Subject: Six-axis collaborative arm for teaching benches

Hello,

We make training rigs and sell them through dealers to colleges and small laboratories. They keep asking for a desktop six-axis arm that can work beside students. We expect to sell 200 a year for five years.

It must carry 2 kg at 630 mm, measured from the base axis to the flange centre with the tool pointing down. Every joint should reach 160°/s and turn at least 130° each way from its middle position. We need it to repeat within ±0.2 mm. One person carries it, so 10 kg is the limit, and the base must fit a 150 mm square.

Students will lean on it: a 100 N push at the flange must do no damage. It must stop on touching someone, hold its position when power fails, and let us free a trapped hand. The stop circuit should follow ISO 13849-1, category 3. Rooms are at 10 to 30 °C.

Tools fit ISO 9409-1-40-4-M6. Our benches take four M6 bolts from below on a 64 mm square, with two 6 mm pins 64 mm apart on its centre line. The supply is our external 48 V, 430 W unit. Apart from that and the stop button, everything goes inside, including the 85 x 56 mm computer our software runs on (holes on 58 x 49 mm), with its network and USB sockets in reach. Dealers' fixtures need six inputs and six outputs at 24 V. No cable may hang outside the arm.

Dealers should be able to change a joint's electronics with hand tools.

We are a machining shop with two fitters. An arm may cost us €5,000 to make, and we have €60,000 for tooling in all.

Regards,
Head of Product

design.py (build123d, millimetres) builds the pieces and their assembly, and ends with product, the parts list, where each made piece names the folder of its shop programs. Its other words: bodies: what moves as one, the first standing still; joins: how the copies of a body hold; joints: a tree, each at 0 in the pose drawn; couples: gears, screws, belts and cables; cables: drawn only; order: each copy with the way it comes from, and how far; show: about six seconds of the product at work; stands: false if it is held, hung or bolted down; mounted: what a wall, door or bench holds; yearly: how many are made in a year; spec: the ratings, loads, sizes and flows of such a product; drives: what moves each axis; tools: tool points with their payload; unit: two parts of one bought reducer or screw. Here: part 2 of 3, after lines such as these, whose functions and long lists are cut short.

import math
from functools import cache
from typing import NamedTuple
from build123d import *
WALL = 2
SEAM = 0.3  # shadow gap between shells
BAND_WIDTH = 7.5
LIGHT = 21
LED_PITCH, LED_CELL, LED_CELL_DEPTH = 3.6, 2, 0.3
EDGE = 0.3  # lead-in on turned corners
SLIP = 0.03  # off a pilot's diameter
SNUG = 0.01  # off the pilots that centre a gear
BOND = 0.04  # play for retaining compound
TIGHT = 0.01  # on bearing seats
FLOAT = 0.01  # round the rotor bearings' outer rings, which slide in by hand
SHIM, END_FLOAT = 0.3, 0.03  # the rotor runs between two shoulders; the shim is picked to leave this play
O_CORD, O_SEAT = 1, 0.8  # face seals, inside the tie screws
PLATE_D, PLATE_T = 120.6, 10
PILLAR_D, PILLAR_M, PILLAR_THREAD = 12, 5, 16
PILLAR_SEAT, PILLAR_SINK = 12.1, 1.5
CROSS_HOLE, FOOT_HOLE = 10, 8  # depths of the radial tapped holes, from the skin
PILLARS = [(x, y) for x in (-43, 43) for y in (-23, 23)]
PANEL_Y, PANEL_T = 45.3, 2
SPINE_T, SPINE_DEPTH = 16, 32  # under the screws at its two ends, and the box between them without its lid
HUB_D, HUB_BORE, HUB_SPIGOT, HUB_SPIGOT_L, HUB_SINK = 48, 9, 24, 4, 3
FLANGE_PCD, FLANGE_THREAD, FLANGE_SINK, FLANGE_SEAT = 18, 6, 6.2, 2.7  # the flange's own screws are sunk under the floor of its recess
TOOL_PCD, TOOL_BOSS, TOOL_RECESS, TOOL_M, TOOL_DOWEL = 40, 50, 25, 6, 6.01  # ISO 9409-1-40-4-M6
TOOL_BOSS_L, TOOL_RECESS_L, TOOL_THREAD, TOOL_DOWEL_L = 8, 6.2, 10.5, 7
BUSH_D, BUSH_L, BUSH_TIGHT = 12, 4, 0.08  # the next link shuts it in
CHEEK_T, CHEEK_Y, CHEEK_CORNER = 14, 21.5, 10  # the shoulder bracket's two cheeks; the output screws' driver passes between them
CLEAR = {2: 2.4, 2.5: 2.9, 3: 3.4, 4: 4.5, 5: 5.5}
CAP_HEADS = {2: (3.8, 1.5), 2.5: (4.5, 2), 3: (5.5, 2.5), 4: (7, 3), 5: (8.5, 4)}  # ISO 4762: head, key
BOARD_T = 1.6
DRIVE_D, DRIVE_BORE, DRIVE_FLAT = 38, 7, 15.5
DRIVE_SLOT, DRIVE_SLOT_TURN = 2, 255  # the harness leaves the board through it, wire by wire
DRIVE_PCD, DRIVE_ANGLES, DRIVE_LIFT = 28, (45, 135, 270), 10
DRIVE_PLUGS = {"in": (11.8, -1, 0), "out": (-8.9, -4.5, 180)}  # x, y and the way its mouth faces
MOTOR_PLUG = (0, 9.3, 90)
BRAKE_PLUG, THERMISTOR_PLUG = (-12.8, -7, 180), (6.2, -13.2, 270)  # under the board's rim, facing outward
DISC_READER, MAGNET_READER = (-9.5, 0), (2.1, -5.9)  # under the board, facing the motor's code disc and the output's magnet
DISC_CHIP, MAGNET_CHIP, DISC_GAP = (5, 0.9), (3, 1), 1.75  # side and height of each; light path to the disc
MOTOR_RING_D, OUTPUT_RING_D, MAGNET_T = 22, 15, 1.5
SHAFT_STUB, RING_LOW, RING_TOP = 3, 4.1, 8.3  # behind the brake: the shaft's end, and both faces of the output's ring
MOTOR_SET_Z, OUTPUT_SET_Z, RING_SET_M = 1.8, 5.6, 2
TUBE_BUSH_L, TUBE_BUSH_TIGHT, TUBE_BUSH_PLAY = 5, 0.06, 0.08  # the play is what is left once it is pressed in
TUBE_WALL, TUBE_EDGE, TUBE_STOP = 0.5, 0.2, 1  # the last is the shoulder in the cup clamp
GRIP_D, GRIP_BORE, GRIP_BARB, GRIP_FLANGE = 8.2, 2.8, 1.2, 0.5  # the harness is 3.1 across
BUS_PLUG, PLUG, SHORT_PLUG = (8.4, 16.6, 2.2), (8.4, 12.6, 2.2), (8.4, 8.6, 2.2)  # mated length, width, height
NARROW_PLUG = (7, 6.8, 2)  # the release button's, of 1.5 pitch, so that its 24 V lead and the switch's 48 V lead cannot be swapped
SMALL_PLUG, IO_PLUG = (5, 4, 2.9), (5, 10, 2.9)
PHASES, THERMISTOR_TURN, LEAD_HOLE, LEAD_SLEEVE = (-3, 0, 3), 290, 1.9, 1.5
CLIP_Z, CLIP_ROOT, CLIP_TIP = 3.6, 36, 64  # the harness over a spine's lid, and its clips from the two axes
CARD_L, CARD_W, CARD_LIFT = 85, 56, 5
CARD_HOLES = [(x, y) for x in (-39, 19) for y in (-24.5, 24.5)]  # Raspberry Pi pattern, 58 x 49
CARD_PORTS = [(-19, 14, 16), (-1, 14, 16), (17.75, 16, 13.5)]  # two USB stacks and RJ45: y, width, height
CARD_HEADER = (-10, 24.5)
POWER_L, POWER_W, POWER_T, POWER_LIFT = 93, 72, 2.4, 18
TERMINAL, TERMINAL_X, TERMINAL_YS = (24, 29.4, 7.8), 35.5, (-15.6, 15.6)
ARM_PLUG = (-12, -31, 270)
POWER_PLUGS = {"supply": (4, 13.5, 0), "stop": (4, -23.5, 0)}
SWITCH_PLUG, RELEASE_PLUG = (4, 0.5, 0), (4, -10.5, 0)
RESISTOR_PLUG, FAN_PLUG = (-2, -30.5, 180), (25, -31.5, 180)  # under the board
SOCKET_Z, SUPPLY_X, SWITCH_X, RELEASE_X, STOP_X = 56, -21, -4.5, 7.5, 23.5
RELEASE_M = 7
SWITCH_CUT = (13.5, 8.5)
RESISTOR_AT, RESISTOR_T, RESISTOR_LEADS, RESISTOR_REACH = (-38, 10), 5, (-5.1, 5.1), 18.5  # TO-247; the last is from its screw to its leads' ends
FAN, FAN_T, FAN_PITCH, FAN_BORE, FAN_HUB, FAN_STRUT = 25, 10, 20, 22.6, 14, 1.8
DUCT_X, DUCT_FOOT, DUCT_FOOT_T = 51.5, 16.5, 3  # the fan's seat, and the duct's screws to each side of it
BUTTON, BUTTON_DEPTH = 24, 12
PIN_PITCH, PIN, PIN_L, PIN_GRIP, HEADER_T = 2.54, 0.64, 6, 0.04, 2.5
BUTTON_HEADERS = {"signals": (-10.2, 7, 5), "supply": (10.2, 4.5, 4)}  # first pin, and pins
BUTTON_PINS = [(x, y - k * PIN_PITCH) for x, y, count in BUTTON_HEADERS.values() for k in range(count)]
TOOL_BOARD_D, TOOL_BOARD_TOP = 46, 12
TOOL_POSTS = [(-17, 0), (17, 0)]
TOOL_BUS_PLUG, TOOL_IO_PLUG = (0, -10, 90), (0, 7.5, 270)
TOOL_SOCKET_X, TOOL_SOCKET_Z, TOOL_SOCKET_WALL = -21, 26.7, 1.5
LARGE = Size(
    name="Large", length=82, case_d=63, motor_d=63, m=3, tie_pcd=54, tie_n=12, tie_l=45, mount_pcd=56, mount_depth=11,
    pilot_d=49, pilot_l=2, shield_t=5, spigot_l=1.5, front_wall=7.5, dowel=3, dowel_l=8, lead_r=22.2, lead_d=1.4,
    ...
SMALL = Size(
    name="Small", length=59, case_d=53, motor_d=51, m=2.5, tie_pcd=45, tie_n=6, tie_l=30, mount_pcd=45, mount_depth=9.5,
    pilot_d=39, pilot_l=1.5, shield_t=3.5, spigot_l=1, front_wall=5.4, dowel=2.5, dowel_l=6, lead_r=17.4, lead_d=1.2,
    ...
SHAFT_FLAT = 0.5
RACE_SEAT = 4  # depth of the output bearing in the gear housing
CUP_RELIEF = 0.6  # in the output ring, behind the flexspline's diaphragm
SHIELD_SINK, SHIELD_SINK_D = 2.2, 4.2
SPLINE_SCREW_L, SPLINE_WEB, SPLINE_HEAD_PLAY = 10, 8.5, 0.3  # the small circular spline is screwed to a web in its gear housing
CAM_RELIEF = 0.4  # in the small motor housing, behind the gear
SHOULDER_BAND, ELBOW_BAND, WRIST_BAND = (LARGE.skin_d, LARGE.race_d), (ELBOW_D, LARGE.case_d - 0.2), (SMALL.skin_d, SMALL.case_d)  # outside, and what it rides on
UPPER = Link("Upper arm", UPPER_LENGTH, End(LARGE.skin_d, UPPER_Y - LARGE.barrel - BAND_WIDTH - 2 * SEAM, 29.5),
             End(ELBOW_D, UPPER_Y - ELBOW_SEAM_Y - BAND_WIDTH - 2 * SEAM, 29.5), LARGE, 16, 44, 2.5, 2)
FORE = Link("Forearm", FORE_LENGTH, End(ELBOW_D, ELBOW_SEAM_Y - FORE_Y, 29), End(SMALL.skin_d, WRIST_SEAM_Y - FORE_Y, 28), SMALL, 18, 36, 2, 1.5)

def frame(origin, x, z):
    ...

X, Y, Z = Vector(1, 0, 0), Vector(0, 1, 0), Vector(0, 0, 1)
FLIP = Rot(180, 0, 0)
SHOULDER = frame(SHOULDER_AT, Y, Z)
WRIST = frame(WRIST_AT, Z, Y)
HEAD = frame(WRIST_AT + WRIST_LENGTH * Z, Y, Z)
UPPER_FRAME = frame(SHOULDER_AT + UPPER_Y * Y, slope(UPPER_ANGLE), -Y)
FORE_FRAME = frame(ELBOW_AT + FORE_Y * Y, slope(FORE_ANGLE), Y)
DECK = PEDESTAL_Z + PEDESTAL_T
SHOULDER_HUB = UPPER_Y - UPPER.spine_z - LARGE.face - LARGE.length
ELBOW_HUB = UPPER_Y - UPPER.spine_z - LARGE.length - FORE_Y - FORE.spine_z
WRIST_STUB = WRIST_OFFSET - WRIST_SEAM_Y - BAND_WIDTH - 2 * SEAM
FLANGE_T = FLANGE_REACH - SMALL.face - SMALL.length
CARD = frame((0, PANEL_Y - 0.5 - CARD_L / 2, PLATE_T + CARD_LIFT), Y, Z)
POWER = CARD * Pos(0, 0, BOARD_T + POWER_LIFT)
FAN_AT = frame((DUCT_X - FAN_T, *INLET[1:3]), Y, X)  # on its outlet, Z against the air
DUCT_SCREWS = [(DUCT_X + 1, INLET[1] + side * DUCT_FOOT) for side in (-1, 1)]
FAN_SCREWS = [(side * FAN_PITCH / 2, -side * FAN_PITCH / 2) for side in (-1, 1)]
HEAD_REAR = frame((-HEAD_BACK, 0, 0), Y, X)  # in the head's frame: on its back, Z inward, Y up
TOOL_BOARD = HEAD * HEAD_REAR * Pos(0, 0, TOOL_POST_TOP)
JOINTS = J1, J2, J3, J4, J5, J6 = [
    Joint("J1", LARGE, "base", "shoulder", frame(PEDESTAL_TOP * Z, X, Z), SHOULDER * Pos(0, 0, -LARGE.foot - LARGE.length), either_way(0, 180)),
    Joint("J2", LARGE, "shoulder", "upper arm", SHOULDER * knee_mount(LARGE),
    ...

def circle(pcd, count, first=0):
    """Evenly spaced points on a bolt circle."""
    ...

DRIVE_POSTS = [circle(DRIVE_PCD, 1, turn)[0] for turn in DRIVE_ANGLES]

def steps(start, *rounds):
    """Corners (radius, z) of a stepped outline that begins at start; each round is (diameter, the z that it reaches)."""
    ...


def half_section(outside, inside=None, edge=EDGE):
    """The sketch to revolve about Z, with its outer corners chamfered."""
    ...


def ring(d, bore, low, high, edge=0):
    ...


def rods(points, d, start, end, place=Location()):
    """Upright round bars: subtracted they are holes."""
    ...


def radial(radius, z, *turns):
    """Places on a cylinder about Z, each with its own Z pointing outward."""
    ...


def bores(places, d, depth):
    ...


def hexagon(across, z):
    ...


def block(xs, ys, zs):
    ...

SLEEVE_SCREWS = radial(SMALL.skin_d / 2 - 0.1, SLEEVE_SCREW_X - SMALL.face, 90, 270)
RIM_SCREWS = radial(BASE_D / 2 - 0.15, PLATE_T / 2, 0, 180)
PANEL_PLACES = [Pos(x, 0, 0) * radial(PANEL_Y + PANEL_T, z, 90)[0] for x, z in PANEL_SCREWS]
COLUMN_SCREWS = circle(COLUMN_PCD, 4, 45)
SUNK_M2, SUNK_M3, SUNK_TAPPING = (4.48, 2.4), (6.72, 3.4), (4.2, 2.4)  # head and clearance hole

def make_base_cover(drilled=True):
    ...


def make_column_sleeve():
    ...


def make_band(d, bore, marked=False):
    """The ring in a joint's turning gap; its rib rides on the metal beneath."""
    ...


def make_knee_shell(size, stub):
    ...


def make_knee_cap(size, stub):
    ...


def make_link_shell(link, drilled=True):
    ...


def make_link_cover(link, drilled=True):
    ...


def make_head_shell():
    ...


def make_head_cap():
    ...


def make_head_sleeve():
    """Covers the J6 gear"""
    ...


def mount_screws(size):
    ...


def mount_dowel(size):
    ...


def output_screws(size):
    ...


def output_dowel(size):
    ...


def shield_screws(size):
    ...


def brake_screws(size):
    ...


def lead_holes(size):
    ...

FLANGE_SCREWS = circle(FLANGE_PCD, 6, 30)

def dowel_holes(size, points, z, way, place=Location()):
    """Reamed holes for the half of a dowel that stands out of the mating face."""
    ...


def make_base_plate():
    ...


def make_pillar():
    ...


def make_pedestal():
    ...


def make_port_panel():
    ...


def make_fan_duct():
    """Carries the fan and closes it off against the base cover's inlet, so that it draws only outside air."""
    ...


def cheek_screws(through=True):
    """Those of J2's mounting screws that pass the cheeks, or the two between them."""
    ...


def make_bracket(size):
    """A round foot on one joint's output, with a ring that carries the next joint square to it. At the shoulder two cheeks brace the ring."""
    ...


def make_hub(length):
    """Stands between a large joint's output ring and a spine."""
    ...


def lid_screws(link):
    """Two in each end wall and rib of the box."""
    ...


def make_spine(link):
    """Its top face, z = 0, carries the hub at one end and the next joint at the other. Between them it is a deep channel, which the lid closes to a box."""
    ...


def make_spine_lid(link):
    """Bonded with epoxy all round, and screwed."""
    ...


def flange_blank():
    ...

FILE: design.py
def make_tool_flange():
    """ISO 9409-1-40-4-M6: boss 50 h8, recess 25 H7 and 6 deep at least, dowel hole 6 H7."""
    with BuildPart() as flange:
        revolve(flange_blank(), Axis.Z)
        add(rods(FLANGE_SCREWS, CLEAR[SMALL.out_m], 0, FLANGE_T), mode=Mode.SUBTRACT)
        add(rods(FLANGE_SCREWS, FLANGE_SINK, FLANGE_SEAT, FLANGE_T), mode=Mode.SUBTRACT)
        add(rods(circle(TOOL_PCD, 4, 45), TOOL_M, FLANGE_T - TOOL_THREAD, FLANGE_T), mode=Mode.SUBTRACT)
        add(rods(circle(TOOL_PCD, 1), TOOL_DOWEL, FLANGE_T - TOOL_DOWEL_L, FLANGE_T), mode=Mode.SUBTRACT)
        add(dowel_holes(SMALL, output_dowel(SMALL), 0, 1), mode=Mode.SUBTRACT)
    return flange.part


# ================================================================ made pieces of a joint
def make_end_shield(size):
    rear, top = Pos(0, 0, -size.pilot_l) * FLIP, size.shield_t + size.spigot_l
    with BuildPart() as shield:
        outside = steps(-size.pilot_l, (size.pilot_d - SLIP, 0), (size.motor_d, size.shield_t), (size.stator_d, top))
        revolve(half_section(outside, steps(-size.pilot_l, (size.shim_bore, -SHIM - END_FLOAT), (size.ball_d + FLOAT, top))), Axis.Z)
        add(rods(mount_screws(size), CLEAR[size.m], 0, size.shield_t), mode=Mode.SUBTRACT)
        add(rods(shield_screws(size), CLEAR[2], 0, size.shield_t), mode=Mode.SUBTRACT)
        add(rods(shield_screws(size), SHIELD_SINK_D, 0, SHIELD_SINK), mode=Mode.SUBTRACT)
        add(rods(mount_dowel(size), size.dowel - TIGHT, 0, size.shield_t), mode=Mode.SUBTRACT)
        add(rods(brake_screws(size), size.brake_m, 0, -top - size.pilot_l, rear), mode=Mode.SUBTRACT)
        add(rods(lead_holes(size), LEAD_HOLE, 0, -top - size.pilot_l, rear), mode=Mode.SUBTRACT)
    return shield.part


def make_motor_housing(size):
    if size.through_spline:
        tie_seat, front = size.spline_z, [(size.ball_d - 2.4, size.spline_z - O_SEAT), (size.o_seat_d, size.spline_z)]
    else:
        tie_seat, front = size.rim_z, [(size.ball_d - 2.4, size.spline_z - CAM_RELIEF)]
    with BuildPart() as housing:
        inside = steps(size.shield_t, (size.stator_d + BOND, size.stack_top), (size.stator_d - 2, size.front_z), (size.ball_d + FLOAT, size.front_z + size.ball_w),
                       *front, (size.spline_d, size.rim_z))
        revolve(half_section(steps(size.shield_t, (size.motor_d, size.rim_z)), inside), Axis.Z)
        add(rods(mount_screws(size), size.m, size.shield_t, size.shield_t + size.mount_depth), mode=Mode.SUBTRACT)
        add(rods(shield_screws(size), 2, size.shield_t, SHIELD_SINK + 9.5), mode=Mode.SUBTRACT)
        add(rods(circle(size.tie_pcd, size.tie_n), size.m, size.tie_z - size.tie_l - 1.8, tie_seat), mode=Mode.SUBTRACT)
        if not size.through_spline:  # room for the heads of the spline screws
            add(rods(spline_screws(size), spline_pocket(size), size.spline_z - size.m - SPLINE_HEAD_PLAY, size.spline_z), mode=Mode.SUBTRACT)
    return housing.part


def spline_pocket(size):
    return CAP_HEADS[size.m][0] + SPLINE_HEAD_PLAY


def make_gear_housing(size):
    top = size.race_z + RACE_SEAT
    front = (size.cup_room, size.race_z - O_SEAT), (size.o_seat_d, size.race_z), (size.race_d, top)
    if size.through_spline:
        inside = steps(size.rim_z + 0.5, (size.spline_d, size.spline_top), (size.o_seat_d, size.spline_top + O_SEAT), *front)
    else:
        inside = steps(size.rim_z, (size.spline_d, size.spline_top), (size.teeth_d + 2, size.spline_top + SPLINE_WEB), *front)  # flange sealant closes its rear face
    with BuildPart() as housing:
        revolve(half_section(steps(inside[0][1], (size.case_d, top)), inside), Axis.Z)
        add(rods(circle(size.tie_pcd, size.tie_n), CLEAR[size.m], size.rim_z, top), mode=Mode.SUBTRACT)
        if not size.through_spline:
            add(rods(spline_screws(size), size.m, size.spline_top, size.spline_z + SPLINE_SCREW_L + 1.5), mode=Mode.SUBTRACT)
        if size is SMALL:
            add(bores(SLEEVE_SCREWS, 2, FOOT_HOLE), mode=Mode.SUBTRACT)
    return housing.part


def shaft_end(size):
    return size.brake_back - SHAFT_STUB


def shaft_seats(size):
    """Diameter, from and to of the seats of both bearings and the wave generator."""
    seat, step = size.ball_bore + TIGHT, size.spline_z + 0.3
    return (seat, -size.pilot_l, size.ball_w), (seat, size.front_z, step), (size.shaft_d - SNUG, step, size.shaft_top)


def shaft_section(size, stock=0):
    """stock is left on the three seats for grinding."""
    rear, front, cam = ((d + 2 * stock, end) for d, _, end in shaft_seats(size))
    end, shoulder = shaft_end(size), size.ball_shoulder - 0.2
    outside = steps(end, (size.shaft_d - SLIP, -size.pilot_l), rear, (shoulder, size.stack_z - 3.5), (size.rotor_bore + 2, size.stack_z - 2),
                    (size.rotor_bore - BOND, size.stack_top + 2), (shoulder, size.front_z), front, cam)
    return half_section(outside, steps(end, (size.tube_bush_d, end + TUBE_BUSH_L + 0.2), (size.shaft_bore, size.shaft_top)))


def make_rotor_shaft(size):
    flat, across = (size.shaft_d / 2 - SHAFT_FLAT, size.shaft_d), (-size.shaft_d, size.shaft_d)
    with BuildPart() as shaft:
        revolve(shaft_section(size), Axis.Z)
        add(block(flat, across, (shaft_end(size), -size.pilot_l - 1)), mode=Mode.SUBTRACT)  # drives the brake disc and the encoder's ring
        for xs, ys in ((flat, across), (across, flat)):  # under the wave generator's set screws
            add(block(xs, ys, (size.spline_top, size.shaft_top)), mode=Mode.SUBTRACT)
    return shaft.part


def make_cup_clamp(size):
    """Presses the flexspline on the output ring and centres both. The cable tube is bonded against its shoulder, which sets the output encoder's gap."""
    with BuildPart() as clamp:
        outside = steps(size.clamp_z, (size.clamp_d, size.clamp_z + size.clamp_t), (size.boss_bore - SNUG, size.clamp_top))
        inside = steps(size.clamp_z, (size.tube_d + BOND, size.tube_top), (size.tube_d - 2 * TUBE_WALL, size.clamp_top))
        revolve(half_section(outside, inside), Axis.Z)
        add(rods(circle(size.boss_pcd, 6), CLEAR[size.cup_m], size.clamp_z, size.cup_top), mode=Mode.SUBTRACT)
    return clamp.part


def make_cable_tube(size):
    """Keeps the harness off the spinning shaft, and brings the output's angle back to the drive board. Faced to length within 0.05."""
    with BuildPart() as tube:
        revolve(ring(size.tube_d, size.tube_d - 2 * TUBE_WALL, size.brake_back - RING_TOP + MAGNET_T, size.tube_top), Axis.Z)
        chamfer(tube.edges().filter_by(GeomType.CIRCLE).group_by(SortBy.RADIUS)[-1], TUBE_EDGE)
    return tube.part


BUSH_WEB = -BOARD_T - GRIP_FLANGE - 0.2


def make_cable_bush():
    """Its web is as thick as a drive board, and takes the same grip."""
    top = BUSH_WEB + BOARD_T
    with BuildPart() as bush:
        revolve(half_section(steps(-BUSH_L, (BUSH_D + BUSH_TIGHT, -0.2)), steps(-BUSH_L, (GRIP_D + 0.6, BUSH_WEB), (DRIVE_BORE, top), (GRIP_D + 0.6, -0.2))), Axis.Z)
    return bush.part


# ================================================================ bought pieces of a joint
def spline_screws(size):
    return circle(size.spline_pcd, size.tie_n, 0 if size.through_spline else 30)


def make_circular_spline(size):
    with BuildPart() as spline:
        revolve(ring(size.spline_d - SNUG, size.teeth_d + 0.1, size.spline_z, size.spline_top, 0.4), Axis.Z)  # the fine teeth are drawn smooth
        add(rods(spline_screws(size), CLEAR[size.m], size.spline_z, size.spline_top), mode=Mode.SUBTRACT)
    return spline.part


def make_flexspline(size):
    d, top = size.teeth_d, size.cup_top
    with BuildPart() as cup:
        outside = steps(size.spline_z + 0.1, (d - 0.3, size.spline_top), (d - 0.8, top - 0.4), (size.boss_d, top))
        inside = steps(size.spline_z + 0.1, (d - 1.7, top - 0.9), (size.boss_d, top - size.boss_t), (size.boss_bore, top))
        revolve(half_section(outside, inside, 0), Axis.Z)
        chamfer(cup.edges().filter_by(GeomType.CIRCLE).group_by(SortBy.RADIUS)[0], EDGE)
        add(rods(circle(size.boss_pcd, 6), CLEAR[size.cup_m], size.clamp_z, top), mode=Mode.SUBTRACT)
    return cup.part


def set_screws(size):
    return radial(size.cam_hub_d / 2, size.spline_top + size.cam_hub_l / 2, 0, 90)


def make_wave_generator(size):
    low, balls = size.spline_z + 0.3, 0.82 * size.teeth_d
    with BuildPart() as cam:
        revolve(half_section(steps(low, (size.teeth_d - 2, size.spline_top - 0.3), (size.cam_hub_d, size.shaft_top)), steps(low, (size.shaft_d, size.shaft_top))), Axis.Z)
        for z in (low, size.spline_top - 1.3):  # between the races of the thin bearing
            revolve(ring(balls + 2.4, balls - 2.4, z, z + 1), Axis.Z, mode=Mode.SUBTRACT)
        add(bores(set_screws(size), size.set_m, size.set_m + 2), mode=Mode.SUBTRACT)
    return cam.part


def roller_track(size, radius):
    half = 0.7 * size.roller
    return [(radius, size.roller_z - half), (radius + half, size.roller_z), (radius, size.roller_z + half)]


SEAL_W, SEAL_SEAT, SEAL_GRIP = 2, 1.7, 0.2


def make_outer_race(size):
    bore = size.ring_d / 2 + 0.25
    with BuildPart() as race:
        inside = [(bore, size.race_z), *roller_track(size, bore), (bore, size.race_top - SEAL_W), *steps(size.race_top - SEAL_W, (size.ring_d + 2 * SEAL_SEAT, size.race_top))]
        revolve(half_section(steps(size.race_z, (size.race_d - SNUG, size.race_top)), inside, 0), Axis.Z)
        chamfer(race.edges().filter_by(GeomType.CIRCLE).group_by(SortBy.RADIUS)[-1], 0.4)
        add(rods(circle(size.tie_pcd, size.tie_n), size.m + 0.2, size.race_z, size.race_top), mode=Mode.SUBTRACT)
        with BuildSketch(Plane.XY.offset(size.tie_z)):  # open pockets for the tie screws' heads
            with PolarLocations(size.tie_pcd / 2 + 2, size.tie_n):
                SlotCenterToCenter(4, CAP_HEADS[size.m][0] + 0.4)
        extrude(amount=size.m, mode=Mode.SUBTRACT)
    return race.part


def make_output_ring(size):
    """The crossed roller bearing's inner ring, with its row of rollers drawn as a ridge. The tapped holes end 1.6 or more short of its raceway."""
    r, back = (size.ring_d - SLIP) / 2, size.cup_top + CUP_RELIEF
    with BuildPart() as inner:
        outside = [*steps(size.cup_top, (size.boss_d, back)), (r, back), *roller_track(size, r), (r, size.length - EDGE), (r - EDGE, size.length)]
        revolve(half_section(outside, steps(size.cup_top, (size.boss_bore, size.length - BUSH_L), (BUSH_D, size.length)), 0), Axis.Z)
        for m, points, start, end in ring_holes(size):
            add(rods(points, m, start, end), mode=Mode.SUBTRACT)
        add(rods(output_dowel(size), size.dowel - TIGHT, size.length - size.dowel_l / 2, size.length), mode=Mode.SUBTRACT)
    return inner.part


def ring_holes(size):
    """Thread, places, from and to of the output ring's tapped holes: for the cup, the next link and the tool flange."""
    flange = [(size.out_m, FLANGE_SCREWS, size.length, size.length - FLANGE_THREAD)] if size is SMALL else []
    return [(size.cup_m, circle(size.boss_pcd, 6), size.cup_top, size.clamp_z + size.cup_screw_l + 1.2),
            (size.out_m, output_screws(size), size.length, size.length - size.out_depth), *flange]


def make_output_seal(size):
    """A lip that runs on the output ring."""
    r, low, top = size.ring_d / 2, size.race_top - SEAL_W, size.race_top
    with BuildPart() as seal:
        back, lip = r + SEAL_SEAT + SEAL_GRIP / 2, r - SEAL_GRIP
        revolve(half_section([(back, low), (back, top)], [(r + 1, low), (r + 1, top - 0.8), (lip, low + 0.2), (lip, low + 0.7), (r + 0.7, top)], 0), Axis.Z)
    return seal.part


def make_v_ring(size):
    """Sits on the cable tube; its lip runs on the end of the rotor shaft."""
    r, lip, z = size.tube_d / 2 - 0.12, size.shaft_bore / 2 + 0.5, size.shaft_top - 0.15
    with BuildPart() as seal:
        revolve(half_section([(lip, z), (lip + 0.4, z), (r + 0.8, z + 1.6), (r + 1.2, z + 1.6), (r + 1.2, z + 3.2)], [(r, z + 1.4), (r, z + 3.2)], 0), Axis.Z)
    return seal.part


def make_lead_sleeve(size):
    """Lines a hole through which a lead of motor or thermistor leaves the end shield."""
    with BuildPart() as sleeve:
        revolve(ring(LEAD_HOLE - BOND, LEAD_SLEEVE, -size.pilot_l - size.shield_t - size.spigot_l, 3), Axis.Z)
    return sleeve.part


def make_cable_liner(size):
    bore = size.tube_d - 2 * TUBE_WALL - BOND
    with BuildPart() as liner:
        revolve(ring(bore, bore - 0.4, size.brake_back - RING_TOP - 0.2, size.length - BUSH_L + 0.2), Axis.Z)
    return liner.part


def make_tube_bush(size):
    """In the rotor shaft's rear end. It steadies the cable tube. Drawn free: pressing it in closes its bore by the whole interference."""
    low = shaft_end(size) + 0.2
    with BuildPart() as bush:
        revolve(ring(size.tube_bush_d + TUBE_BUSH_TIGHT, size.tube_d + TUBE_BUSH_TIGHT + TUBE_BUSH_PLAY, low, low + TUBE_BUSH_L, 0.15), Axis.Z)
    return bush.part


def make_harness_grip():
    """Squeezes the harness at each end of a joint's tube: the twist stays between the two, and off the crimps and the board's edge."""
    top, seat = BOARD_T + GRIP_FLANGE, DRIVE_BORE + 0.2
    with BuildPart() as grip:
        outside = [(DRIVE_BORE / 2 - 0.2, -GRIP_BARB), (GRIP_D / 2, 0), *steps(0, (seat, BOARD_T), (GRIP_D, top))]
        revolve(half_section(outside, [*steps(-GRIP_BARB, (GRIP_BORE, BOARD_T / 2)), (GRIP_BORE, top)], 0), Axis.Z)
        add(block((0, GRIP_D), (-0.05, 0.05), (-GRIP_BARB, top)), mode=Mode.SUBTRACT)  # slit, to lay the wires in
    return grip.part


def o_rings(size):
    """On both faces of a circular spline that the tie screws pass, and behind the output bearing."""
    at_spline = [size.spline_z - O_SEAT / 2, size.spline_top + O_SEAT / 2] if size.through_spline else []
    return [Pos(0, 0, z) for z in [*at_spline, size.race_z - O_SEAT / 2]]


def make_o_ring(size):
    with BuildPart() as seal:
        Torus((size.o_ring + O_CORD) / 2, O_CORD / 2)
    return seal.part


def make_shim(size):
    with BuildPart() as shim:
        revolve(ring(size.ball_d - 0.2, size.shim_bore, 0, SHIM), Axis.Z)
    return shim.part


def make_stator(size):
    with BuildPart() as stack:
        revolve(ring(size.stator_d, size.stator_bore, size.stack_z, size.stack_top, 0.15), Axis.Z)
        with BuildSketch(Plane.XY.offset(size.stack_z)):
            with PolarLocations(size.stator_bore / 2, size.slots):
                Rectangle(2.4, 1.2)
        extrude(amount=size.stack, mode=Mode.SUBTRACT)
    return stack.part


def make_windings(size):
    with BuildPart() as windings:
        for z in (size.winding_z, size.stack_top):
            revolve(ring(size.stator_d - 3.2, size.stator_bore + 2.6, z, z + size.winding, 0.5), Axis.Z)
    return windings.part


def make_rotor(size):
    d = size.stator_bore - 2 * size.air_gap
    with BuildPart() as rotor:
        revolve(ring(d, size.rotor_bore, size.stack_z - 2, size.stack_top + 2, EDGE), Axis.Z)
        with BuildSketch(Plane.XY.offset(size.stack_z - 2)):
            with PolarLocations(d / 2, size.poles):
                Rectangle(3.6, 0.5)  # between the magnets
        extrude(amount=size.stack + 4, mode=Mode.SUBTRACT)
    return rotor.part


RACEWAY = 0.35


def ball_row(size, play=0):
    pitch = (size.ball_d + size.ball_bore) / 2
    return Solid.make_torus(pitch / 2, (pitch - size.ball_shoulder) / 2 + RACEWAY + play, Plane.XY.offset(size.ball_w / 2))


def make_ball_inner(size):
    with BuildPart() as inner:
        revolve(ring(size.ball_shoulder, size.ball_bore, 0, size.ball_w, 0.2), Axis.Z)
        add(ball_row(size, 0.03), mode=Mode.SUBTRACT)
    return inner.part


def make_ball_outer(size):
    """With the row of balls drawn as a bead."""
    with BuildPart() as outer:
        revolve(ring(size.ball_d, size.ball_shoulder + 0.4, 0, size.ball_w, 0.2), Axis.Z)
        add(ball_row(size))
    return outer.part


def brake_seat(size):
    return size.brake_screw_l - 2 * size.brake_m


def brake_disc_d(size):
    return size.brake_pcd - 3 * size.brake_m


def make_brake(size):
    """Friction plate, a spacer ring that keeps the dust in, armature and coil body with the springs."""
    screws, plate, armature, bore = brake_screws(size), size.brake_t, 2 * size.brake_t + 0.7, size.shaft_d + 5
    with BuildPart() as brake:
        revolve(ring(size.brake_d, bore, 0, plate), Axis.Z)
        revolve(ring(size.brake_d, brake_disc_d(size) + 1, plate, armature), Axis.Z)
        revolve(half_section(steps(armature, (size.brake_d - 0.6, armature + plate + 0.3), (size.brake_d, size.brake_l)), steps(armature, (bore, size.brake_l)), 0), Axis.Z)
        add(rods(screws, size.brake_m + 0.2, 0, size.brake_l), mode=Mode.SUBTRACT)
        add(rods(screws, CAP_HEADS[size.brake_m][0] + 0.4, brake_seat(size), size.brake_l), mode=Mode.SUBTRACT)
        add(rods(DRIVE_POSTS, 2, size.brake_l - 4.2, size.brake_l), mode=Mode.SUBTRACT)
    return brake.part


def brake_hub_top(size):
    return 5 * size.brake_t


def make_brake_disc(size):
    """Floats on the shaft's flat."""
    with BuildPart() as disc:
        revolve(half_section(steps(size.brake_t + 0.25, (brake_disc_d(size), 2 * size.brake_t + 0.45), (size.shaft_d + 4, brake_hub_top(size))), edge=0), Axis.Z)
        with BuildSketch():
            Circle(size.shaft_d / 2)
            split(bisect_by=Plane.YZ.offset(size.shaft_d / 2 - SHAFT_FLAT + 0.02), keep=Keep.BOTTOM)
        extrude(amount=size.brake_l, mode=Mode.SUBTRACT)
    return disc.part


def ring_screw(size, d, z):
    """A set screw behind the brake, with its tip on that diameter."""
    return radial(d / 2 + RING_SET_M + 1, size.brake_l + z, 0)


def motor_ring_screw(size):
    return ring_screw(size, size.shaft_d - 2 * SHAFT_FLAT, MOTOR_SET_Z)


def output_ring_screw(size):
    return ring_screw(size, size.tube_d, OUTPUT_SET_Z)


def make_motor_ring(size):
    """A reflective code disc on an aluminium hub: it has no field to disturb the output's reader. The hub stops on the shaft's end and shuts the brake disc in."""
    back, end = size.brake_l, size.brake_l + SHAFT_STUB
    low, top = brake_hub_top(size) + 0.3, back + DRIVE_LIFT - DISC_CHIP[1] - DISC_GAP
    with BuildPart() as disc:
        inside = steps(low, (size.shaft_d, end), (size.tube_d + 0.6, end + 0.4), (OUTPUT_RING_D + 1, top))
        revolve(half_section(steps(low, (size.shaft_d + 2, back + 0.4), (MOTOR_RING_D, top)), inside, 0), Axis.Z)
        add(bores(radial(MOTOR_RING_D / 2, back + MOTOR_SET_Z, 0), RING_SET_M, MOTOR_RING_D / 2), mode=Mode.SUBTRACT)
        add(bores(radial(MOTOR_RING_D / 2, back + OUTPUT_SET_Z, 0), CLEAR[RING_SET_M], MOTOR_RING_D / 2), mode=Mode.SUBTRACT)  # to the screw of the output's ring
    return disc.part


def make_output_magnet(size):
    """A ring magnetised across its diameter, on an aluminium carrier; it stops on the tube's end, 0.7 from its reader and 0.7 from the motor's hub."""
    low, top = size.brake_l + RING_LOW, size.brake_l + RING_TOP
    with BuildPart() as magnet:
        revolve(half_section(steps(low, (OUTPUT_RING_D, top)), steps(low, (size.tube_d + SLIP, top - MAGNET_T), (size.tube_d - 2 * TUBE_WALL, top)), 0), Axis.Z)
        add(bores(radial(OUTPUT_RING_D / 2, size.brake_l + OUTPUT_SET_Z, 0), RING_SET_M, OUTPUT_RING_D / 2), mode=Mode.SUBTRACT)
    return magnet.part


# ================================================================ boards and electric parts
def make_drive_board():
    with BuildPart() as board:
        with BuildSketch():
            Circle(DRIVE_D / 2)
            split(bisect_by=Plane.XZ.offset(-DRIVE_FLAT))  # the motor leads pass here
            Circle(DRIVE_BORE / 2, mode=Mode.SUBTRACT)
            Rectangle(DRIVE_D, DRIVE_SLOT, rotation=DRIVE_SLOT_TURN, align=(Align.MIN, Align.CENTER), mode=Mode.SUBTRACT)
            with Locations(*DRIVE_POSTS):
                Circle(1.1, mode=Mode.SUBTRACT)
        extrude(amount=BOARD_T)
    return board.part


def make_power_board():
    with BuildPart() as board:
        with BuildSketch() as outline:
            with Locations((CARD_L / 2, 0)):
                Rectangle(POWER_L, POWER_W, align=(Align.MAX, Align.CENTER))
            fillet(outline.vertices().group_by(Axis.X)[0], 10)
            fillet(outline.vertices().group_by(Axis.X)[-1], 3)
            with Locations(*CARD_HOLES):
                Circle(1.35, mode=Mode.SUBTRACT)
        extrude(amount=POWER_T)
    return board.part


def make_tool_board(pin_holes=True):
    with BuildPart() as board:
        with BuildSketch():
            Circle(TOOL_BOARD_D / 2)
            split(bisect_by=Plane.XZ.offset(-TOOL_BOARD_TOP))
            with Locations(*TOOL_POSTS):
                Circle(1.35, mode=Mode.SUBTRACT)
            if pin_holes:
                with Locations(*BUTTON_PINS):
                    Circle(0.5, mode=Mode.SUBTRACT)
        extrude(amount=BOARD_T)
    return board.part


def make_plug(sizes):
    """A socket with its keyed plug; the wires leave toward +X."""
    length, width, height = sizes
    with BuildPart() as plug:
        Box(length, width, height, align=(Align.CENTER, Align.CENTER, Align.MIN))
        with Locations((length / 4, 0, height)), GridLocations(0, width - 2, 1, 2):
            Box(length / 2, 0.5, 1, mode=Mode.SUBTRACT)
    return plug.part


def make_reader(side, height):
    with BuildPart() as chip:
        Box(side, side, height, align=(Align.CENTER, Align.CENTER, Align.MAX))
    return chip.part


def make_harness_clip():
    with BuildPart() as clip:
        with BuildSketch():
            RectangleRounded(12, 16, 2)
        extrude(amount=1.5)
        Box(6, 6, CLIP_Z + 2.5, align=(Align.CENTER, Align.CENTER, Align.MIN))
        with Locations((0, 0, CLIP_Z)):
            Cylinder(GRIP_BORE / 2 + 0.1, 6, rotation=(0, 90, 0), mode=Mode.SUBTRACT)
        with Locations((0, 2, CLIP_Z)):  # where its arm latches
            Box(6, 2, 0.3, mode=Mode.SUBTRACT)
    return clip.part

def make_computer():
    with BuildPart() as card:
        with BuildSketch():
            RectangleRounded(CARD_L, CARD_W, 3)
            with Locations(*CARD_HOLES):
                Circle(1.35, mode=Mode.SUBTRACT)
        extrude(amount=BOARD_T)
        with Locations((*CARD_HEADER, BOARD_T + 1.25)):
            Box(50.8, 5, 2.5)
        with Locations((*PROCESSOR_AT, BOARD_T + 1)):
            Box(15, 15, 2)
    return card.part


PROCESSOR_AT = (-13, 4.5)


def make_computer_ports():
    front = CARD_L / 2 + 2.5
    with BuildPart() as ports:
        for y, width, height in CARD_PORTS:
            add(block((front - 17.5, front), (y - width / 2, y + width / 2), (BOARD_T, BOARD_T + height)))
            for low, high in ((1.5, 6.7), (9.8, 15)) if height > width else ((2, 11.5),):
                add(block((front - 10, front), (y - 6.1, y + 6.1), (BOARD_T + low, BOARD_T + high)), mode=Mode.SUBTRACT)
    return ports.part


def make_heat_sink():
    with BuildPart() as sink:
        Box(20, 20, 10, align=(Align.CENTER, Align.CENTER, Align.MIN))
        with Locations((0, 0, 6)), GridLocations(0, 3.2, 1, 6):
            Box(20, 2.2, 8, mode=Mode.SUBTRACT)
    return sink.part


def make_stacking_header():
    with BuildPart() as header:
        Box(50.8, 5, POWER_LIFT - 2.5, align=(Align.CENTER, Align.CENTER, Align.MAX))
    return header.part


def make_terminal():
    """An eight-pole header, 3.5 pitch, with its low push-in plug, which is wired and released from the front."""
    length, width, height = TERMINAL
    with BuildPart() as terminal:
        Box(length, width, height, align=(Align.MIN, Align.CENTER, Align.MIN))
        with Locations((length, 0, height / 2)), GridLocations(0, 3.5, 1, 8):
            Box(4, 2.4, 3, mode=Mode.SUBTRACT)
        with Locations((length, 0, height - 1.2)), GridLocations(0, 3.5, 1, 8):
            Box(2, 2.4, 1, mode=Mode.SUBTRACT)
    return terminal.part


GX = {16: (11.5, 7.5, 7.6, 1.5), 12: (9.5, 6.5, 5.4, 1)}  # by thread: front, back, circle of the pins, pin
GX_CUP = 4


def make_round_socket(thread):
    front, back, pcd, pin = GX[thread]
    with BuildPart() as socket:
        revolve(half_section(steps(-back, (thread, -2), (thread + 3, 0), (thread, front)), steps(-back, (0, 1), (thread - 2.6, front))), Axis.Z)
        add(rods(circle(pcd, 4, 45), pin, -back - GX_CUP, front - 2))
    return socket.part


def make_panel_nut(thread):
    with BuildPart() as nut:
        extrude(hexagon(thread + 2, 0), amount=2)
        Hole(thread / 2)
    return nut.part


SWITCH_DEPTH = 16.5


def make_power_switch():
    length, width = SWITCH_CUT
    with BuildPart() as switch:
        Box(length + 1.5, width + 2, 1.5, align=(Align.CENTER, Align.CENTER, Align.MIN))
        Box(length - 0.3, width - 0.3, SWITCH_DEPTH - 6, align=(Align.CENTER, Align.CENTER, Align.MAX))
        with BuildSketch(Plane.XZ):
            Polygon((-5.4, 1), (5.4, 1), (5.4, 3.7), (0, 1.9), (-5.4, 1.9), align=None)  # rocker
        extrude(amount=width / 2 - 1, both=True)
        with BuildSketch(Plane.XZ):  # snap wedges
            Polygon((length / 2 - 0.2, -6.8), (length / 2 + 0.5, -PANEL_T - 0.4), (length / 2 - 0.2, -PANEL_T + 0.1), align=None)
            mirror(about=Plane.YZ)
        extrude(amount=1.9, both=True)
        with GridLocations(4, 0, 2, 1):
            Box(0.8, 2.8, SWITCH_DEPTH, align=(Align.CENTER, Align.CENTER, Align.MAX))
    return switch.part


RELEASE_BUSH, RELEASE_DEPTH = 6, 15


def make_release_button():
    with BuildPart() as button:
        revolve(half_section(steps(5 - RELEASE_DEPTH, (9.5, 0), (RELEASE_M, RELEASE_BUSH), (4, RELEASE_BUSH + 3))), Axis.Z)
        with GridLocations(4, 0, 2, 1):
            Box(0.6, 2.4, RELEASE_DEPTH, align=(Align.CENTER, Align.CENTER, Align.MAX))
    return button.part


def make_clamp_resistor():
    with BuildPart() as resistor:
        add(block((-7.9, 7.9), (-15.4, 5.3), (0, RESISTOR_T)))
        Hole(1.8)
        for x in RESISTOR_LEADS:
            add(block((x - 0.75, x + 0.75), (-RESISTOR_REACH, -15.4), (RESISTOR_T / 2 - 0.4, RESISTOR_T / 2 + 0.4)))
    return resistor.part


def make_fan_frame():
    with BuildPart() as housing:
        with BuildSketch():
            RectangleRounded(FAN, FAN, 2)
            Circle(FAN_BORE / 2, mode=Mode.SUBTRACT)
            with GridLocations(FAN_PITCH, FAN_PITCH, 2, 2):
                Circle(1.4, mode=Mode.SUBTRACT)
        extrude(amount=FAN_T)
        with BuildSketch():  # the motor's base and its struts
            Circle(FAN_HUB / 2)
            with PolarLocations((FAN_BORE + FAN_HUB) / 4, 3):
                Rectangle((FAN_BORE - FAN_HUB) / 2 + 1, 2.4)
        extrude(amount=FAN_STRUT)
    return housing.part


def make_fan_rotor():
    low, high = FAN_STRUT + 0.2, FAN_T - 0.5
    with BuildPart() as rotor:
        with Locations((0, 0, (low + high) / 2)), PolarLocations(FAN_BORE / 2 - 2.5, 7):
            Box(7, 8, 0.6, rotation=(45, 0, 0))  # flat blades
        add(rods([(0, 0)], FAN_BORE - 0.8, low, high), mode=Mode.INTERSECT)
        add(rods([(0, 0)], FAN_HUB, low, high) + rods([(0, 0)], 2, FAN_STRUT, low))
    return rotor.part


def make_pin_header(count):
    """It hangs under a board, with its first pin at the origin."""
    with BuildPart() as header:
        with Locations(*[(0, -k * PIN_PITCH) for k in range(count)]):
            Box(PIN_PITCH, PIN_PITCH, HEADER_T, align=(Align.CENTER, Align.CENTER, Align.MAX))
            with Locations((0, 0, 3)):
                Box(PIN, PIN, 3 + HEADER_T + PIN_L, align=(Align.CENTER, Align.CENTER, Align.MAX))
    return header.part


def make_led_button():
    with BuildPart() as button:
        with BuildSketch(Plane.XY.offset(WALL)):
            RectangleRounded(BUTTON, BUTTON, 3)
        extrude(amount=BUTTON_DEPTH)
        with BuildSketch(Plane.XY.offset(WALL + BUTTON_DEPTH)):  # its two rows of sprung sockets
            with Locations(*BUTTON_PINS):
                Rectangle(PIN - PIN_GRIP, PIN - PIN_GRIP)
        extrude(amount=-PIN_L - 0.5, mode=Mode.SUBTRACT)
    return button.part


def make_led_window():
    with BuildPart() as window:
        with BuildSketch():
            RectangleRounded(LIGHT, LIGHT, 1.5)
        extrude(amount=WALL)
        with BuildSketch():
            with GridLocations(LED_PITCH, LED_PITCH, 5, 5):  # a cell for each LED
                Rectangle(LED_CELL, LED_CELL)
        extrude(amount=LED_CELL_DEPTH, mode=Mode.SUBTRACT)
    return window.part


TOOL_SOCKET_L = 8
TOOL_PINS = circle(3.4, 7) + [(0, 0)]


def make_tool_socket():
    with BuildPart() as socket:
        revolve(half_section(steps(-TOOL_SOCKET_L, (8, 0), (10.5, 2.2))), Axis.Z)
        revolve(ring(7, 5.4, -3, 2.2), Axis.Z, mode=Mode.SUBTRACT)
        add(rods(TOOL_PINS, 0.7, -2, 2.2), mode=Mode.SUBTRACT)
    return socket.part


# ================================================================ fasteners
def make_cap_screw(m, length):
    head, key = CAP_HEADS[m]
    with BuildPart() as screw:
        revolve(half_section(steps(-length, (m, 0), (head, m)), edge=0), Axis.Z)
        extrude(hexagon(key, m), amount=-0.55 * m, mode=Mode.SUBTRACT)
    return screw.part


def make_sunk_screw(m, length, head, point=0.2):
    with BuildPart() as screw:
        revolve(half_section([(m / 2 - point / 2, -length), (m / 2, point - length), (m / 2, (m - head) / 2), (head / 2, 0)], edge=0), Axis.Z)
        extrude(hexagon(0.65 * m, 0), amount=-0.45 * m, mode=Mode.SUBTRACT)
    return screw.part


def make_button_screw(m, length):
    head, high = 1.9 * m, 0.55 * m
    with BuildPart() as screw:
        revolve(half_section([*steps(-length, (m, 0), (head, 0.2 * high)), (0.4 * head, 0.7 * high), (m / 2, high)], edge=0), Axis.Z)
        extrude(hexagon(2 * m / 3, high), amount=-0.35 * m, mode=Mode.SUBTRACT)
    return screw.part


def make_tapping_screw(d, length):
    with BuildPart() as screw:
        outline = [(0.1 * d, -length), (d / 2, 0.8 * d - length), (d / 2, 0), (0.95 * d, 0), (0.95 * d, 0.48 * d), (0.63 * d, 0.83 * d)]
        revolve(half_section(outline, edge=0), Axis.Z)
        extrude(hexagon(0.65 * d, 0.83 * d), amount=-0.45 * d, mode=Mode.SUBTRACT)
    return screw.part


def make_set_screw(m):
    with BuildPart() as screw:
        revolve(half_section(steps(-m - 1, (m, 0)), edge=0.12 * m), Axis.Z)
        extrude(hexagon(m / 2, 0), amount=-m / 2, mode=Mode.SUBTRACT)
    return screw.part


def make_dowel(size):
    with BuildPart() as dowel:
        revolve(half_section(steps(0, (size.dowel, size.dowel_l)), edge=size.dowel / 10), Axis.Z)
    return dowel.part


STANDOFFS = {"Drive standoff": (2, DRIVE_LIFT, 3, 3.5), "Computer standoff": (2.5, CARD_LIFT, 6, 4), "Power standoff": (2.5, POWER_LIFT, 4.5, 6)}  # thread, length, stud, depth


def make_standoff(m, length, stud, depth):
    with BuildPart() as standoff:
        extrude(hexagon(2 * m, 0), amount=length)
        add(rods([(0, 0)], m, -stud, 0))
        add(rods([(0, 0)], m, length - depth, length), mode=Mode.SUBTRACT)
    return standoff.part


# ================================================================ places of the copies
def copies(piece, places):
    return [place * piece for place in places]


def each(size, where, places=(Location(),)):
    """The places in that frame of every joint of one size (None: of all six)."""
    return [getattr(joint, where) * place for joint in JOINTS if size in (None, joint.size) for place in places]


def spots(points, z, turn=Location()):
    return [Pos(x, y, z) * turn for x, y in points]


def within(outer, places):
    return [outer * place for place in places]


def plugs(*entries, top=BOARD_T):
    return [Pos(x, y, top) * Rot(0, 0, turn) for x, y, turn in entries]


def plugs_under(*entries):
    return [place * FLIP for place in plugs(*entries, top=0)]


def button_header(x, y, count):
    return Pos(x, y) * make_pin_header(count)


def on_panel(x, y):
    return frame((x, y, SOCKET_Z), X, Y)


def ball_bearings(size):
    return each(size, "mount", [Location(), Pos(0, 0, size.front_z)])


def dowels(size):
    """In each joint: one in its mounting face, one in its output."""
    low = -size.dowel_l / 2
    return [place for j in JOINTS if j.size is size for place in within(j.mount, spots(mount_dowel(size), low)) + within(j.output, spots(output_dowel(size), low))]


def behind(joint, thickness):
    return within(joint.mount, spots(mount_screws(joint.size), -thickness, FLIP))


def on_output(joint, thickness):
    return within(joint.output, spots(output_screws(joint.size), thickness))


LINKS = ((UPPER, UPPER_FRAME), (FORE, FORE_FRAME))
HUBS = ((J2, SHOULDER_HUB), (J3, ELBOW_HUB))
ALONG = Rot(0, 90, 0)
THREADED = JOINTS[:-1]  # the joints that the harness passes

if __name__ == "__main__":
    assembly = Compound(children=[
        make_base_plate(),  # Base plate-1
        *copies(make_pillar(), spots(PILLARS, PLATE_T - PILLAR_SINK)),  # Pillar
        make_pedestal(),  # Pedestal-1
        frame((0, PANEL_Y + PANEL_T, 0), X, -Y) * make_port_panel(),  # Port panel-1
        SHOULDER * make_bracket(LARGE),  # Shoulder bracket-1
        J2.output * make_hub(SHOULDER_HUB),  # Upper arm hub-1
        UPPER_FRAME * Pos(0, 0, UPPER.spine_z) * make_spine(UPPER),  # Upper arm spine-1
        UPPER_FRAME * Pos(0, 0, UPPER.lid_z) * make_spine_lid(UPPER),  # Upper arm lid-1
        J3.output * make_hub(ELBOW_HUB),  # Forearm hub-1
        FORE_FRAME * Pos(0, 0, FORE.spine_z) * make_spine(FORE),  # Forearm spine-1
        FORE_FRAME * Pos(0, 0, FORE.lid_z) * make_spine_lid(FORE),  # Forearm lid-1
        *copies(make_bracket(SMALL), [WRIST, HEAD]),  # Wrist bracket
        J6.output * make_tool_flange(),  # Tool flange-1

        make_base_cover(),  # Base cover-1
        make_column_sleeve(),  # Column sleeve-1
        SHOULDER * make_knee_shell(LARGE, LARGE.stub),  # Shoulder shell-1
        SHOULDER * make_knee_cap(LARGE, LARGE.stub),  # Shoulder cap-1
        UPPER_FRAME * make_link_shell(UPPER),  # Upper arm shell-1
        UPPER_FRAME * make_link_cover(UPPER),  # Upper arm cover-1
        FORE_FRAME * make_link_shell(FORE),  # Forearm shell-1
        FORE_FRAME * make_link_cover(FORE),  # Forearm cover-1
        WRIST * make_knee_shell(SMALL, WRIST_STUB),  # Wrist shell-1
        WRIST * make_knee_cap(SMALL, WRIST_STUB),  # Wrist cap-1
        HEAD * make_head_shell(),  # Head shell-1
        HEAD * HEAD_REAR * make_head_cap(),  # Head cap-1
        J6.mount * make_head_sleeve(),  # Head sleeve-1
        *copies(make_band(*SHOULDER_BAND, marked=True), [SHOULDER * Pos(0, 0, -LARGE.stub - SEAM - BAND_WIDTH), SHOULDER * Pos(LARGE.barrel + SEAM, 0, 0) * ALONG]),  # Shoulder band
        FORE_FRAME * Pos(0, 0, FORE.root.barrel + SEAM) * make_band(*ELBOW_BAND),  # Elbow band-1
        *copies(make_band(*WRIST_BAND), [WRIST * Pos(0, 0, -WRIST_STUB - SEAM - BAND_WIDTH), WRIST * Pos(SMALL.barrel + SEAM, 0, 0) * ALONG]),  # Wrist band

        *copies(make_end_shield(LARGE), each(LARGE, "mount")),  # Large end shield
        *copies(make_motor_housing(LARGE), each(LARGE, "mount")),  # Large motor housing
        *copies(make_gear_housing(LARGE), each(LARGE, "mount")),  # Large gear housing
        *copies(make_rotor_shaft(LARGE), each(LARGE, "mount")),  # Large rotor shaft
        *copies(make_cup_clamp(LARGE), each(LARGE, "turned")),  # Large cup clamp
        *copies(make_cable_tube(LARGE), each(LARGE, "turned")),  # Large cable tube
        *copies(make_stator(LARGE), each(LARGE, "mount")),  # Large stator
        *copies(make_windings(LARGE), each(LARGE, "mount")),  # Large windings
        *copies(make_rotor(LARGE), each(LARGE, "mount")),  # Large rotor
        *copies(make_ball_inner(LARGE), ball_bearings(LARGE)),  # Large rotor bearing inner
        *copies(make_ball_outer(LARGE), ball_bearings(LARGE)),  # Large rotor bearing outer
        *copies(make_circular_spline(LARGE), each(LARGE, "mount")),  # Large circular spline
        *copies(make_flexspline(LARGE), each(LARGE, "turned")),  # Large flexspline
        *copies(make_wave_generator(LARGE), each(LARGE, "mount")),  # Large wave generator
        *copies(make_outer_race(LARGE), each(LARGE, "mount")),  # Large output bearing outer
        *copies(make_output_ring(LARGE), each(LARGE, "turned")),  # Large output bearing inner
        *copies(make_output_seal(LARGE), each(LARGE, "mount")),  # Large lip seal
        *copies(make_v_ring(LARGE), each(LARGE, "turned")),  # Large V-ring
        *copies(make_cable_liner(LARGE), each(LARGE, "turned")),  # Large cable liner
        *copies(make_lead_sleeve(LARGE), each(LARGE, "rear", spots(lead_holes(LARGE), 0))),  # Large lead sleeve
        *copies(make_o_ring(LARGE), each(LARGE, "mount", o_rings(LARGE))),  # Large O-ring
        *copies(make_shim(LARGE), each(LARGE, "mount", [Pos(0, 0, -SHIM - END_FLOAT)])),  # Large shim
        *copies(make_tube_bush(LARGE), each(LARGE, "mount")),  # Large tube bush
        *copies(make_brake(LARGE), each(LARGE, "rear")),  # Large brake
        *copies(make_brake_disc(LARGE), each(LARGE, "rear")),  # Large brake disc
        *copies(make_motor_ring(LARGE), each(LARGE, "rear")),  # Large motor encoder ring
        *copies(make_output_magnet(LARGE), each(LARGE, "rear")),  # Large output encoder ring
        *copies(make_cap_screw(LARGE.m, LARGE.tie_l), each(LARGE, "mount", spots(circle(LARGE.tie_pcd, LARGE.tie_n), LARGE.tie_z))),  # Large tie screw
        *copies(make_cap_screw(LARGE.cup_m, LARGE.cup_screw_l), each(LARGE, "turned", spots(circle(LARGE.boss_pcd, 6), LARGE.clamp_z, FLIP))),  # Large cup screw
        *copies(make_cap_screw(LARGE.brake_m, LARGE.brake_screw_l), each(LARGE, "rear", spots(brake_screws(LARGE), brake_seat(LARGE)))),  # Large brake screw
        *copies(make_set_screw(LARGE.set_m), each(LARGE, "mount", set_screws(LARGE))),  # Large set screw
        *copies(make_dowel(LARGE), dowels(LARGE) + [j.output * Pos(LARGE.out_pcd / 2, 0, length - LARGE.dowel_l / 2) for j, length in HUBS]),  # Large dowel

        *copies(make_end_shield(SMALL), each(SMALL, "mount")),  # Small end shield
        *copies(make_motor_housing(SMALL), each(SMALL, "mount")),  # Small motor housing
        *copies(make_gear_housing(SMALL), each(SMALL, "mount")),  # Small gear housing
        *copies(make_rotor_shaft(SMALL), each(SMALL, "mount")),  # Small rotor shaft
        *copies(make_cup_clamp(SMALL), each(SMALL, "turned")),  # Small cup clamp
        *copies(make_cable_tube(SMALL), each(SMALL, "turned")),  # Small cable tube
        *copies(make_stator(SMALL), each(SMALL, "mount")),  # Small stator
        *copies(make_windings(SMALL), each(SMALL, "mount")),  # Small windings
        *copies(make_rotor(SMALL), each(SMALL, "mount")),  # Small rotor
        *copies(make_ball_inner(SMALL), ball_bearings(SMALL)),  # Small rotor bearing inner
        *copies(make_ball_outer(SMALL), ball_bearings(SMALL)),  # Small rotor bearing outer
        *copies(make_circular_spline(SMALL), each(SMALL, "mount")),  # Small circular spline
        *copies(make_flexspline(SMALL), each(SMALL, "turned")),  # Small flexspline
        *copies(make_wave_generator(SMALL), each(SMALL, "mount")),  # Small wave generator
        *copies(make_outer_race(SMALL), each(SMALL, "mount")),  # Small output bearing outer
        *copies(make_output_ring(SMALL), each(SMALL, "turned")),  # Small output bearing inner
        *copies(make_output_seal(SMALL), each(SMALL, "mount")),  # Small lip seal
        *copies(make_v_ring(SMALL), each(SMALL, "turned")),  # Small V-ring
        *copies(make_cable_liner(SMALL), each(SMALL, "turned")),  # Small cable liner
        *copies(make_lead_sleeve(SMALL), each(SMALL, "rear", spots(lead_holes(SMALL), 0))),  # Small lead sleeve
        *copies(make_o_ring(SMALL), each(SMALL, "mount", o_rings(SMALL))),  # Small O-ring
        *copies(make_shim(SMALL), each(SMALL, "mount", [Pos(0, 0, -SHIM - END_FLOAT)])),  # Small shim
        *copies(make_tube_bush(SMALL), each(SMALL, "mount")),  # Small tube bush
        *copies(make_brake(SMALL), each(SMALL, "rear")),  # Small brake
        *copies(make_brake_disc(SMALL), each(SMALL, "rear")),  # Small brake disc
        *copies(make_motor_ring(SMALL), each(SMALL, "rear")),  # Small motor encoder ring
        *copies(make_output_magnet(SMALL), each(SMALL, "rear")),  # Small output encoder ring
        *copies(make_cap_screw(SMALL.m, SMALL.tie_l), each(SMALL, "mount", spots(circle(SMALL.tie_pcd, SMALL.tie_n), SMALL.tie_z))),  # Small tie screw
        *copies(make_cap_screw(SMALL.m, SPLINE_SCREW_L), each(SMALL, "mount", spots(spline_screws(SMALL), SMALL.spline_z, FLIP))),  # Small spline screw
        *copies(make_cap_screw(SMALL.cup_m, SMALL.cup_screw_l), each(SMALL, "turned", spots(circle(SMALL.boss_pcd, 6), SMALL.clamp_z, FLIP))),  # Small cup screw
        *copies(make_cap_screw(SMALL.brake_m, SMALL.brake_screw_l), each(SMALL, "rear", spots(brake_screws(SMALL), brake_seat(SMALL)))),  # Small brake screw
        *copies(make_set_screw(SMALL.set_m), each(SMALL, "mount", set_screws(SMALL))),  # Small set screw
        *copies(make_dowel(SMALL), dowels(SMALL)),  # Small dowel

        *copies(make_cable_bush(), each(None, "output")),  # Cable bush
        *copies(make_harness_grip(), [place for j in THREADED for place in (j.board, j.output * Pos(0, 0, BUSH_WEB))]),  # Harness grip
        *copies(make_set_screw(RING_SET_M), [p for j in JOINTS for p in within(j.rear, motor_ring_screw(j.size) + output_ring_screw(j.size))]),  # Encoder set screw
        *copies(make_cap_screw(2, 8), [p for j in JOINTS for p in within(j.mount, spots(shield_screws(j.size), SHIELD_SINK, FLIP))]),  # Shield screw
        *copies(make_drive_board(), each(None, "board")),  # Drive board
        *copies(make_reader(*MAGNET_CHIP), each(None, "board", spots([MAGNET_READER], 0))),  # Encoder reader
        *copies(make_reader(*DISC_CHIP), each(None, "board", spots([DISC_READER], 0))),  # Disc reader
        *copies(make_plug(BUS_PLUG), each(None, "board", plugs(*DRIVE_PLUGS.values()))),  # Drive plug
        *copies(make_plug(PLUG), each(None, "board", plugs(MOTOR_PLUG))),  # Motor plug
        *copies(make_plug(SMALL_PLUG), each(None, "board", plugs_under(BRAKE_PLUG))),  # Brake plug
        *copies(make_plug(SMALL_PLUG), each(None, "board", plugs_under(THERMISTOR_PLUG))),  # Thermistor plug
        *copies(make_standoff(*STANDOFFS["Drive standoff"]), each(None, "board", spots(DRIVE_POSTS, -DRIVE_LIFT))),  # Drive standoff
        *copies(make_cap_screw(2, 4), each(None, "board", spots(DRIVE_POSTS, BOARD_T))),  # Drive board screw
        *copies(make_harness_clip(), [at * Pos(x, 0, link.lid_z) * FLIP for link, at in LINKS for x in (CLIP_ROOT, link.length - CLIP_TIP)]),  # Harness clip

        CARD * make_computer(),  # Computer-1
        CARD * make_computer_ports(),  # Computer ports-1
        CARD * Pos(*PROCESSOR_AT, BOARD_T + 2) * Rot(0, 0, 90) * make_heat_sink(),  # Heat sink-1
        make_fan_duct(),  # Fan duct-1
        FAN_AT * make_fan_frame(),  # Fan frame-1
        FAN_AT * make_fan_rotor(),  # Fan rotor-1
        *copies(make_standoff(*STANDOFFS["Computer standoff"]), within(CARD, spots(CARD_HOLES, -CARD_LIFT))),  # Computer standoff
        *copies(make_standoff(*STANDOFFS["Power standoff"]), within(CARD, spots(CARD_HOLES, BOARD_T))),  # Power standoff
        POWER * make_power_board(),  # Power board-1
        POWER * Pos(*CARD_HEADER) * make_stacking_header(),  # Stacking header-1
        *copies(make_terminal(), within(POWER, spots([(TERMINAL_X, y) for y in TERMINAL_YS], POWER_T))),  # IO terminal
        *copies(make_plug(PLUG), within(POWER, plugs(*POWER_PLUGS.values(), top=POWER_T))),  # Power plug
        POWER * plugs(ARM_PLUG, top=POWER_T)[0] * make_plug(BUS_PLUG),  # Arm plug-1
        *copies(make_plug(SHORT_PLUG), within(POWER, plugs(SWITCH_PLUG, top=POWER_T) + plugs_under(RESISTOR_PLUG))),  # Two-pole plug
        POWER * plugs(RELEASE_PLUG, top=POWER_T)[0] * make_plug(NARROW_PLUG),  # Release plug-1
        POWER * plugs_under(FAN_PLUG)[0] * make_plug(SMALL_PLUG),  # Fan plug-1
        on_panel(SUPPLY_X, PANEL_Y) * make_round_socket(16),  # Supply socket-1
        on_panel(SUPPLY_X, PANEL_Y + PANEL_T) * make_panel_nut(16),  # Supply socket nut-1
        on_panel(STOP_X, PANEL_Y) * make_round_socket(12),  # Stop socket-1
        on_panel(STOP_X, PANEL_Y + PANEL_T) * make_panel_nut(12),  # Stop socket nut-1
        on_panel(SWITCH_X, PANEL_Y + PANEL_T) * Rot(0, 0, 90) * make_power_switch(),  # Power switch-1
        on_panel(RELEASE_X, PANEL_Y) * make_release_button(),  # Release button-1
        on_panel(RELEASE_X, PANEL_Y + PANEL_T) * make_panel_nut(RELEASE_M),  # Release button nut-1
        Pos(*RESISTOR_AT, PLATE_T) * make_clamp_resistor(),  # Clamp resistor-1
        HEAD * HEAD_REAR * make_led_button(),  # LED button-1
        HEAD * HEAD_REAR * make_led_window(),  # LED window-1
        TOOL_BOARD * make_tool_board(),  # Tool board-1
        TOOL_BOARD * button_header(*BUTTON_HEADERS["signals"]),  # Signal header-1
        TOOL_BOARD * button_header(*BUTTON_HEADERS["supply"]),  # Supply header-1
        TOOL_BOARD * plugs(TOOL_BUS_PLUG)[0] * make_plug(BUS_PLUG),  # Tool bus plug-1
        TOOL_BOARD * plugs(TOOL_IO_PLUG)[0] * make_plug(IO_PLUG),  # Tool IO plug-1
        HEAD * Pos(TOOL_SOCKET_X, 0, TOOL_SOCKET_Z) * make_tool_socket(),  # Tool socket-1
        HEAD * Pos(TOOL_SOCKET_X, 0, TOOL_SOCKET_Z - TOOL_SOCKET_WALL) * FLIP * make_panel_nut(8),  # Tool socket nut-1

        *copies(make_cap_screw(PILLAR_M, 16), spots(PILLARS, PILLAR_M + 0.5, FLIP) + spots(PILLARS, DECK)),  # Pillar screw
        *copies(make_cap_screw(2.5, 6), within(POWER, spots(CARD_HOLES, POWER_T))),  # Power board screw
        *copies(make_cap_screw(3, 8), PANEL_PLACES),  # Panel screw
        Pos(*RESISTOR_AT, PLATE_T + RESISTOR_T) * make_cap_screw(3, 12),  # Resistor screw-1
        *copies(make_cap_screw(2.5, 10), spots(DUCT_SCREWS, PLATE_T + DUCT_FOOT_T)),  # Duct screw
        *copies(make_tapping_screw(2.2, 16), within(FAN_AT, spots(FAN_SCREWS, 0, FLIP))),  # Fan screw
        *copies(make_cap_screw(2, 8), spots(COLUMN_SCREWS, DECK + WALL)),  # Column screw
        *copies(make_sunk_screw(3, 8, SUNK_M3[0]), RIM_SCREWS),  # Rim screw
        *copies(make_cap_screw(3, 30), behind(J1, SPINE_T) + behind(J3, SPINE_T)),  # Large mount screw
        *copies(make_cap_screw(3, 20), within(J2.mount, spots(cheek_screws(False), -LARGE.bracket_wall, FLIP))),  # Large bracket screw
        *copies(make_cap_screw(3, 25), within(J2.mount, spots(cheek_screws(), -CHEEK_T, FLIP))),  # Cheek screw
        *copies(make_cap_screw(2.5, 25), behind(J4, SPINE_T)),  # Small mount screw
        *copies(make_cap_screw(2.5, 16), behind(J5, SMALL.bracket_wall) + behind(J6, SMALL.bracket_wall)),  # Small bracket screw
        *copies(make_cap_screw(4, 12), on_output(J1, LARGE.foot_t)),  # Large output screw
        *copies(make_cap_screw(4, 40), on_output(J2, SHOULDER_HUB + SPINE_T - HUB_SINK)),  # Upper arm hub screw
        *copies(make_cap_screw(4, 30), on_output(J3, ELBOW_HUB + SPINE_T - HUB_SINK)),  # Forearm hub screw
        *copies(make_cap_screw(3, 6), on_output(J4, SMALL.foot_t) + on_output(J5, SMALL.foot_t)),  # Small output screw
        *copies(make_cap_screw(3, 8), within(J6.output, spots(FLANGE_SCREWS, FLANGE_SEAT))),  # Flange screw
        *copies(make_button_screw(3, 6), [p for link, at in LINKS for p in within(at, spots(lid_screws(link), link.lid_z, FLIP))]),  # Lid screw
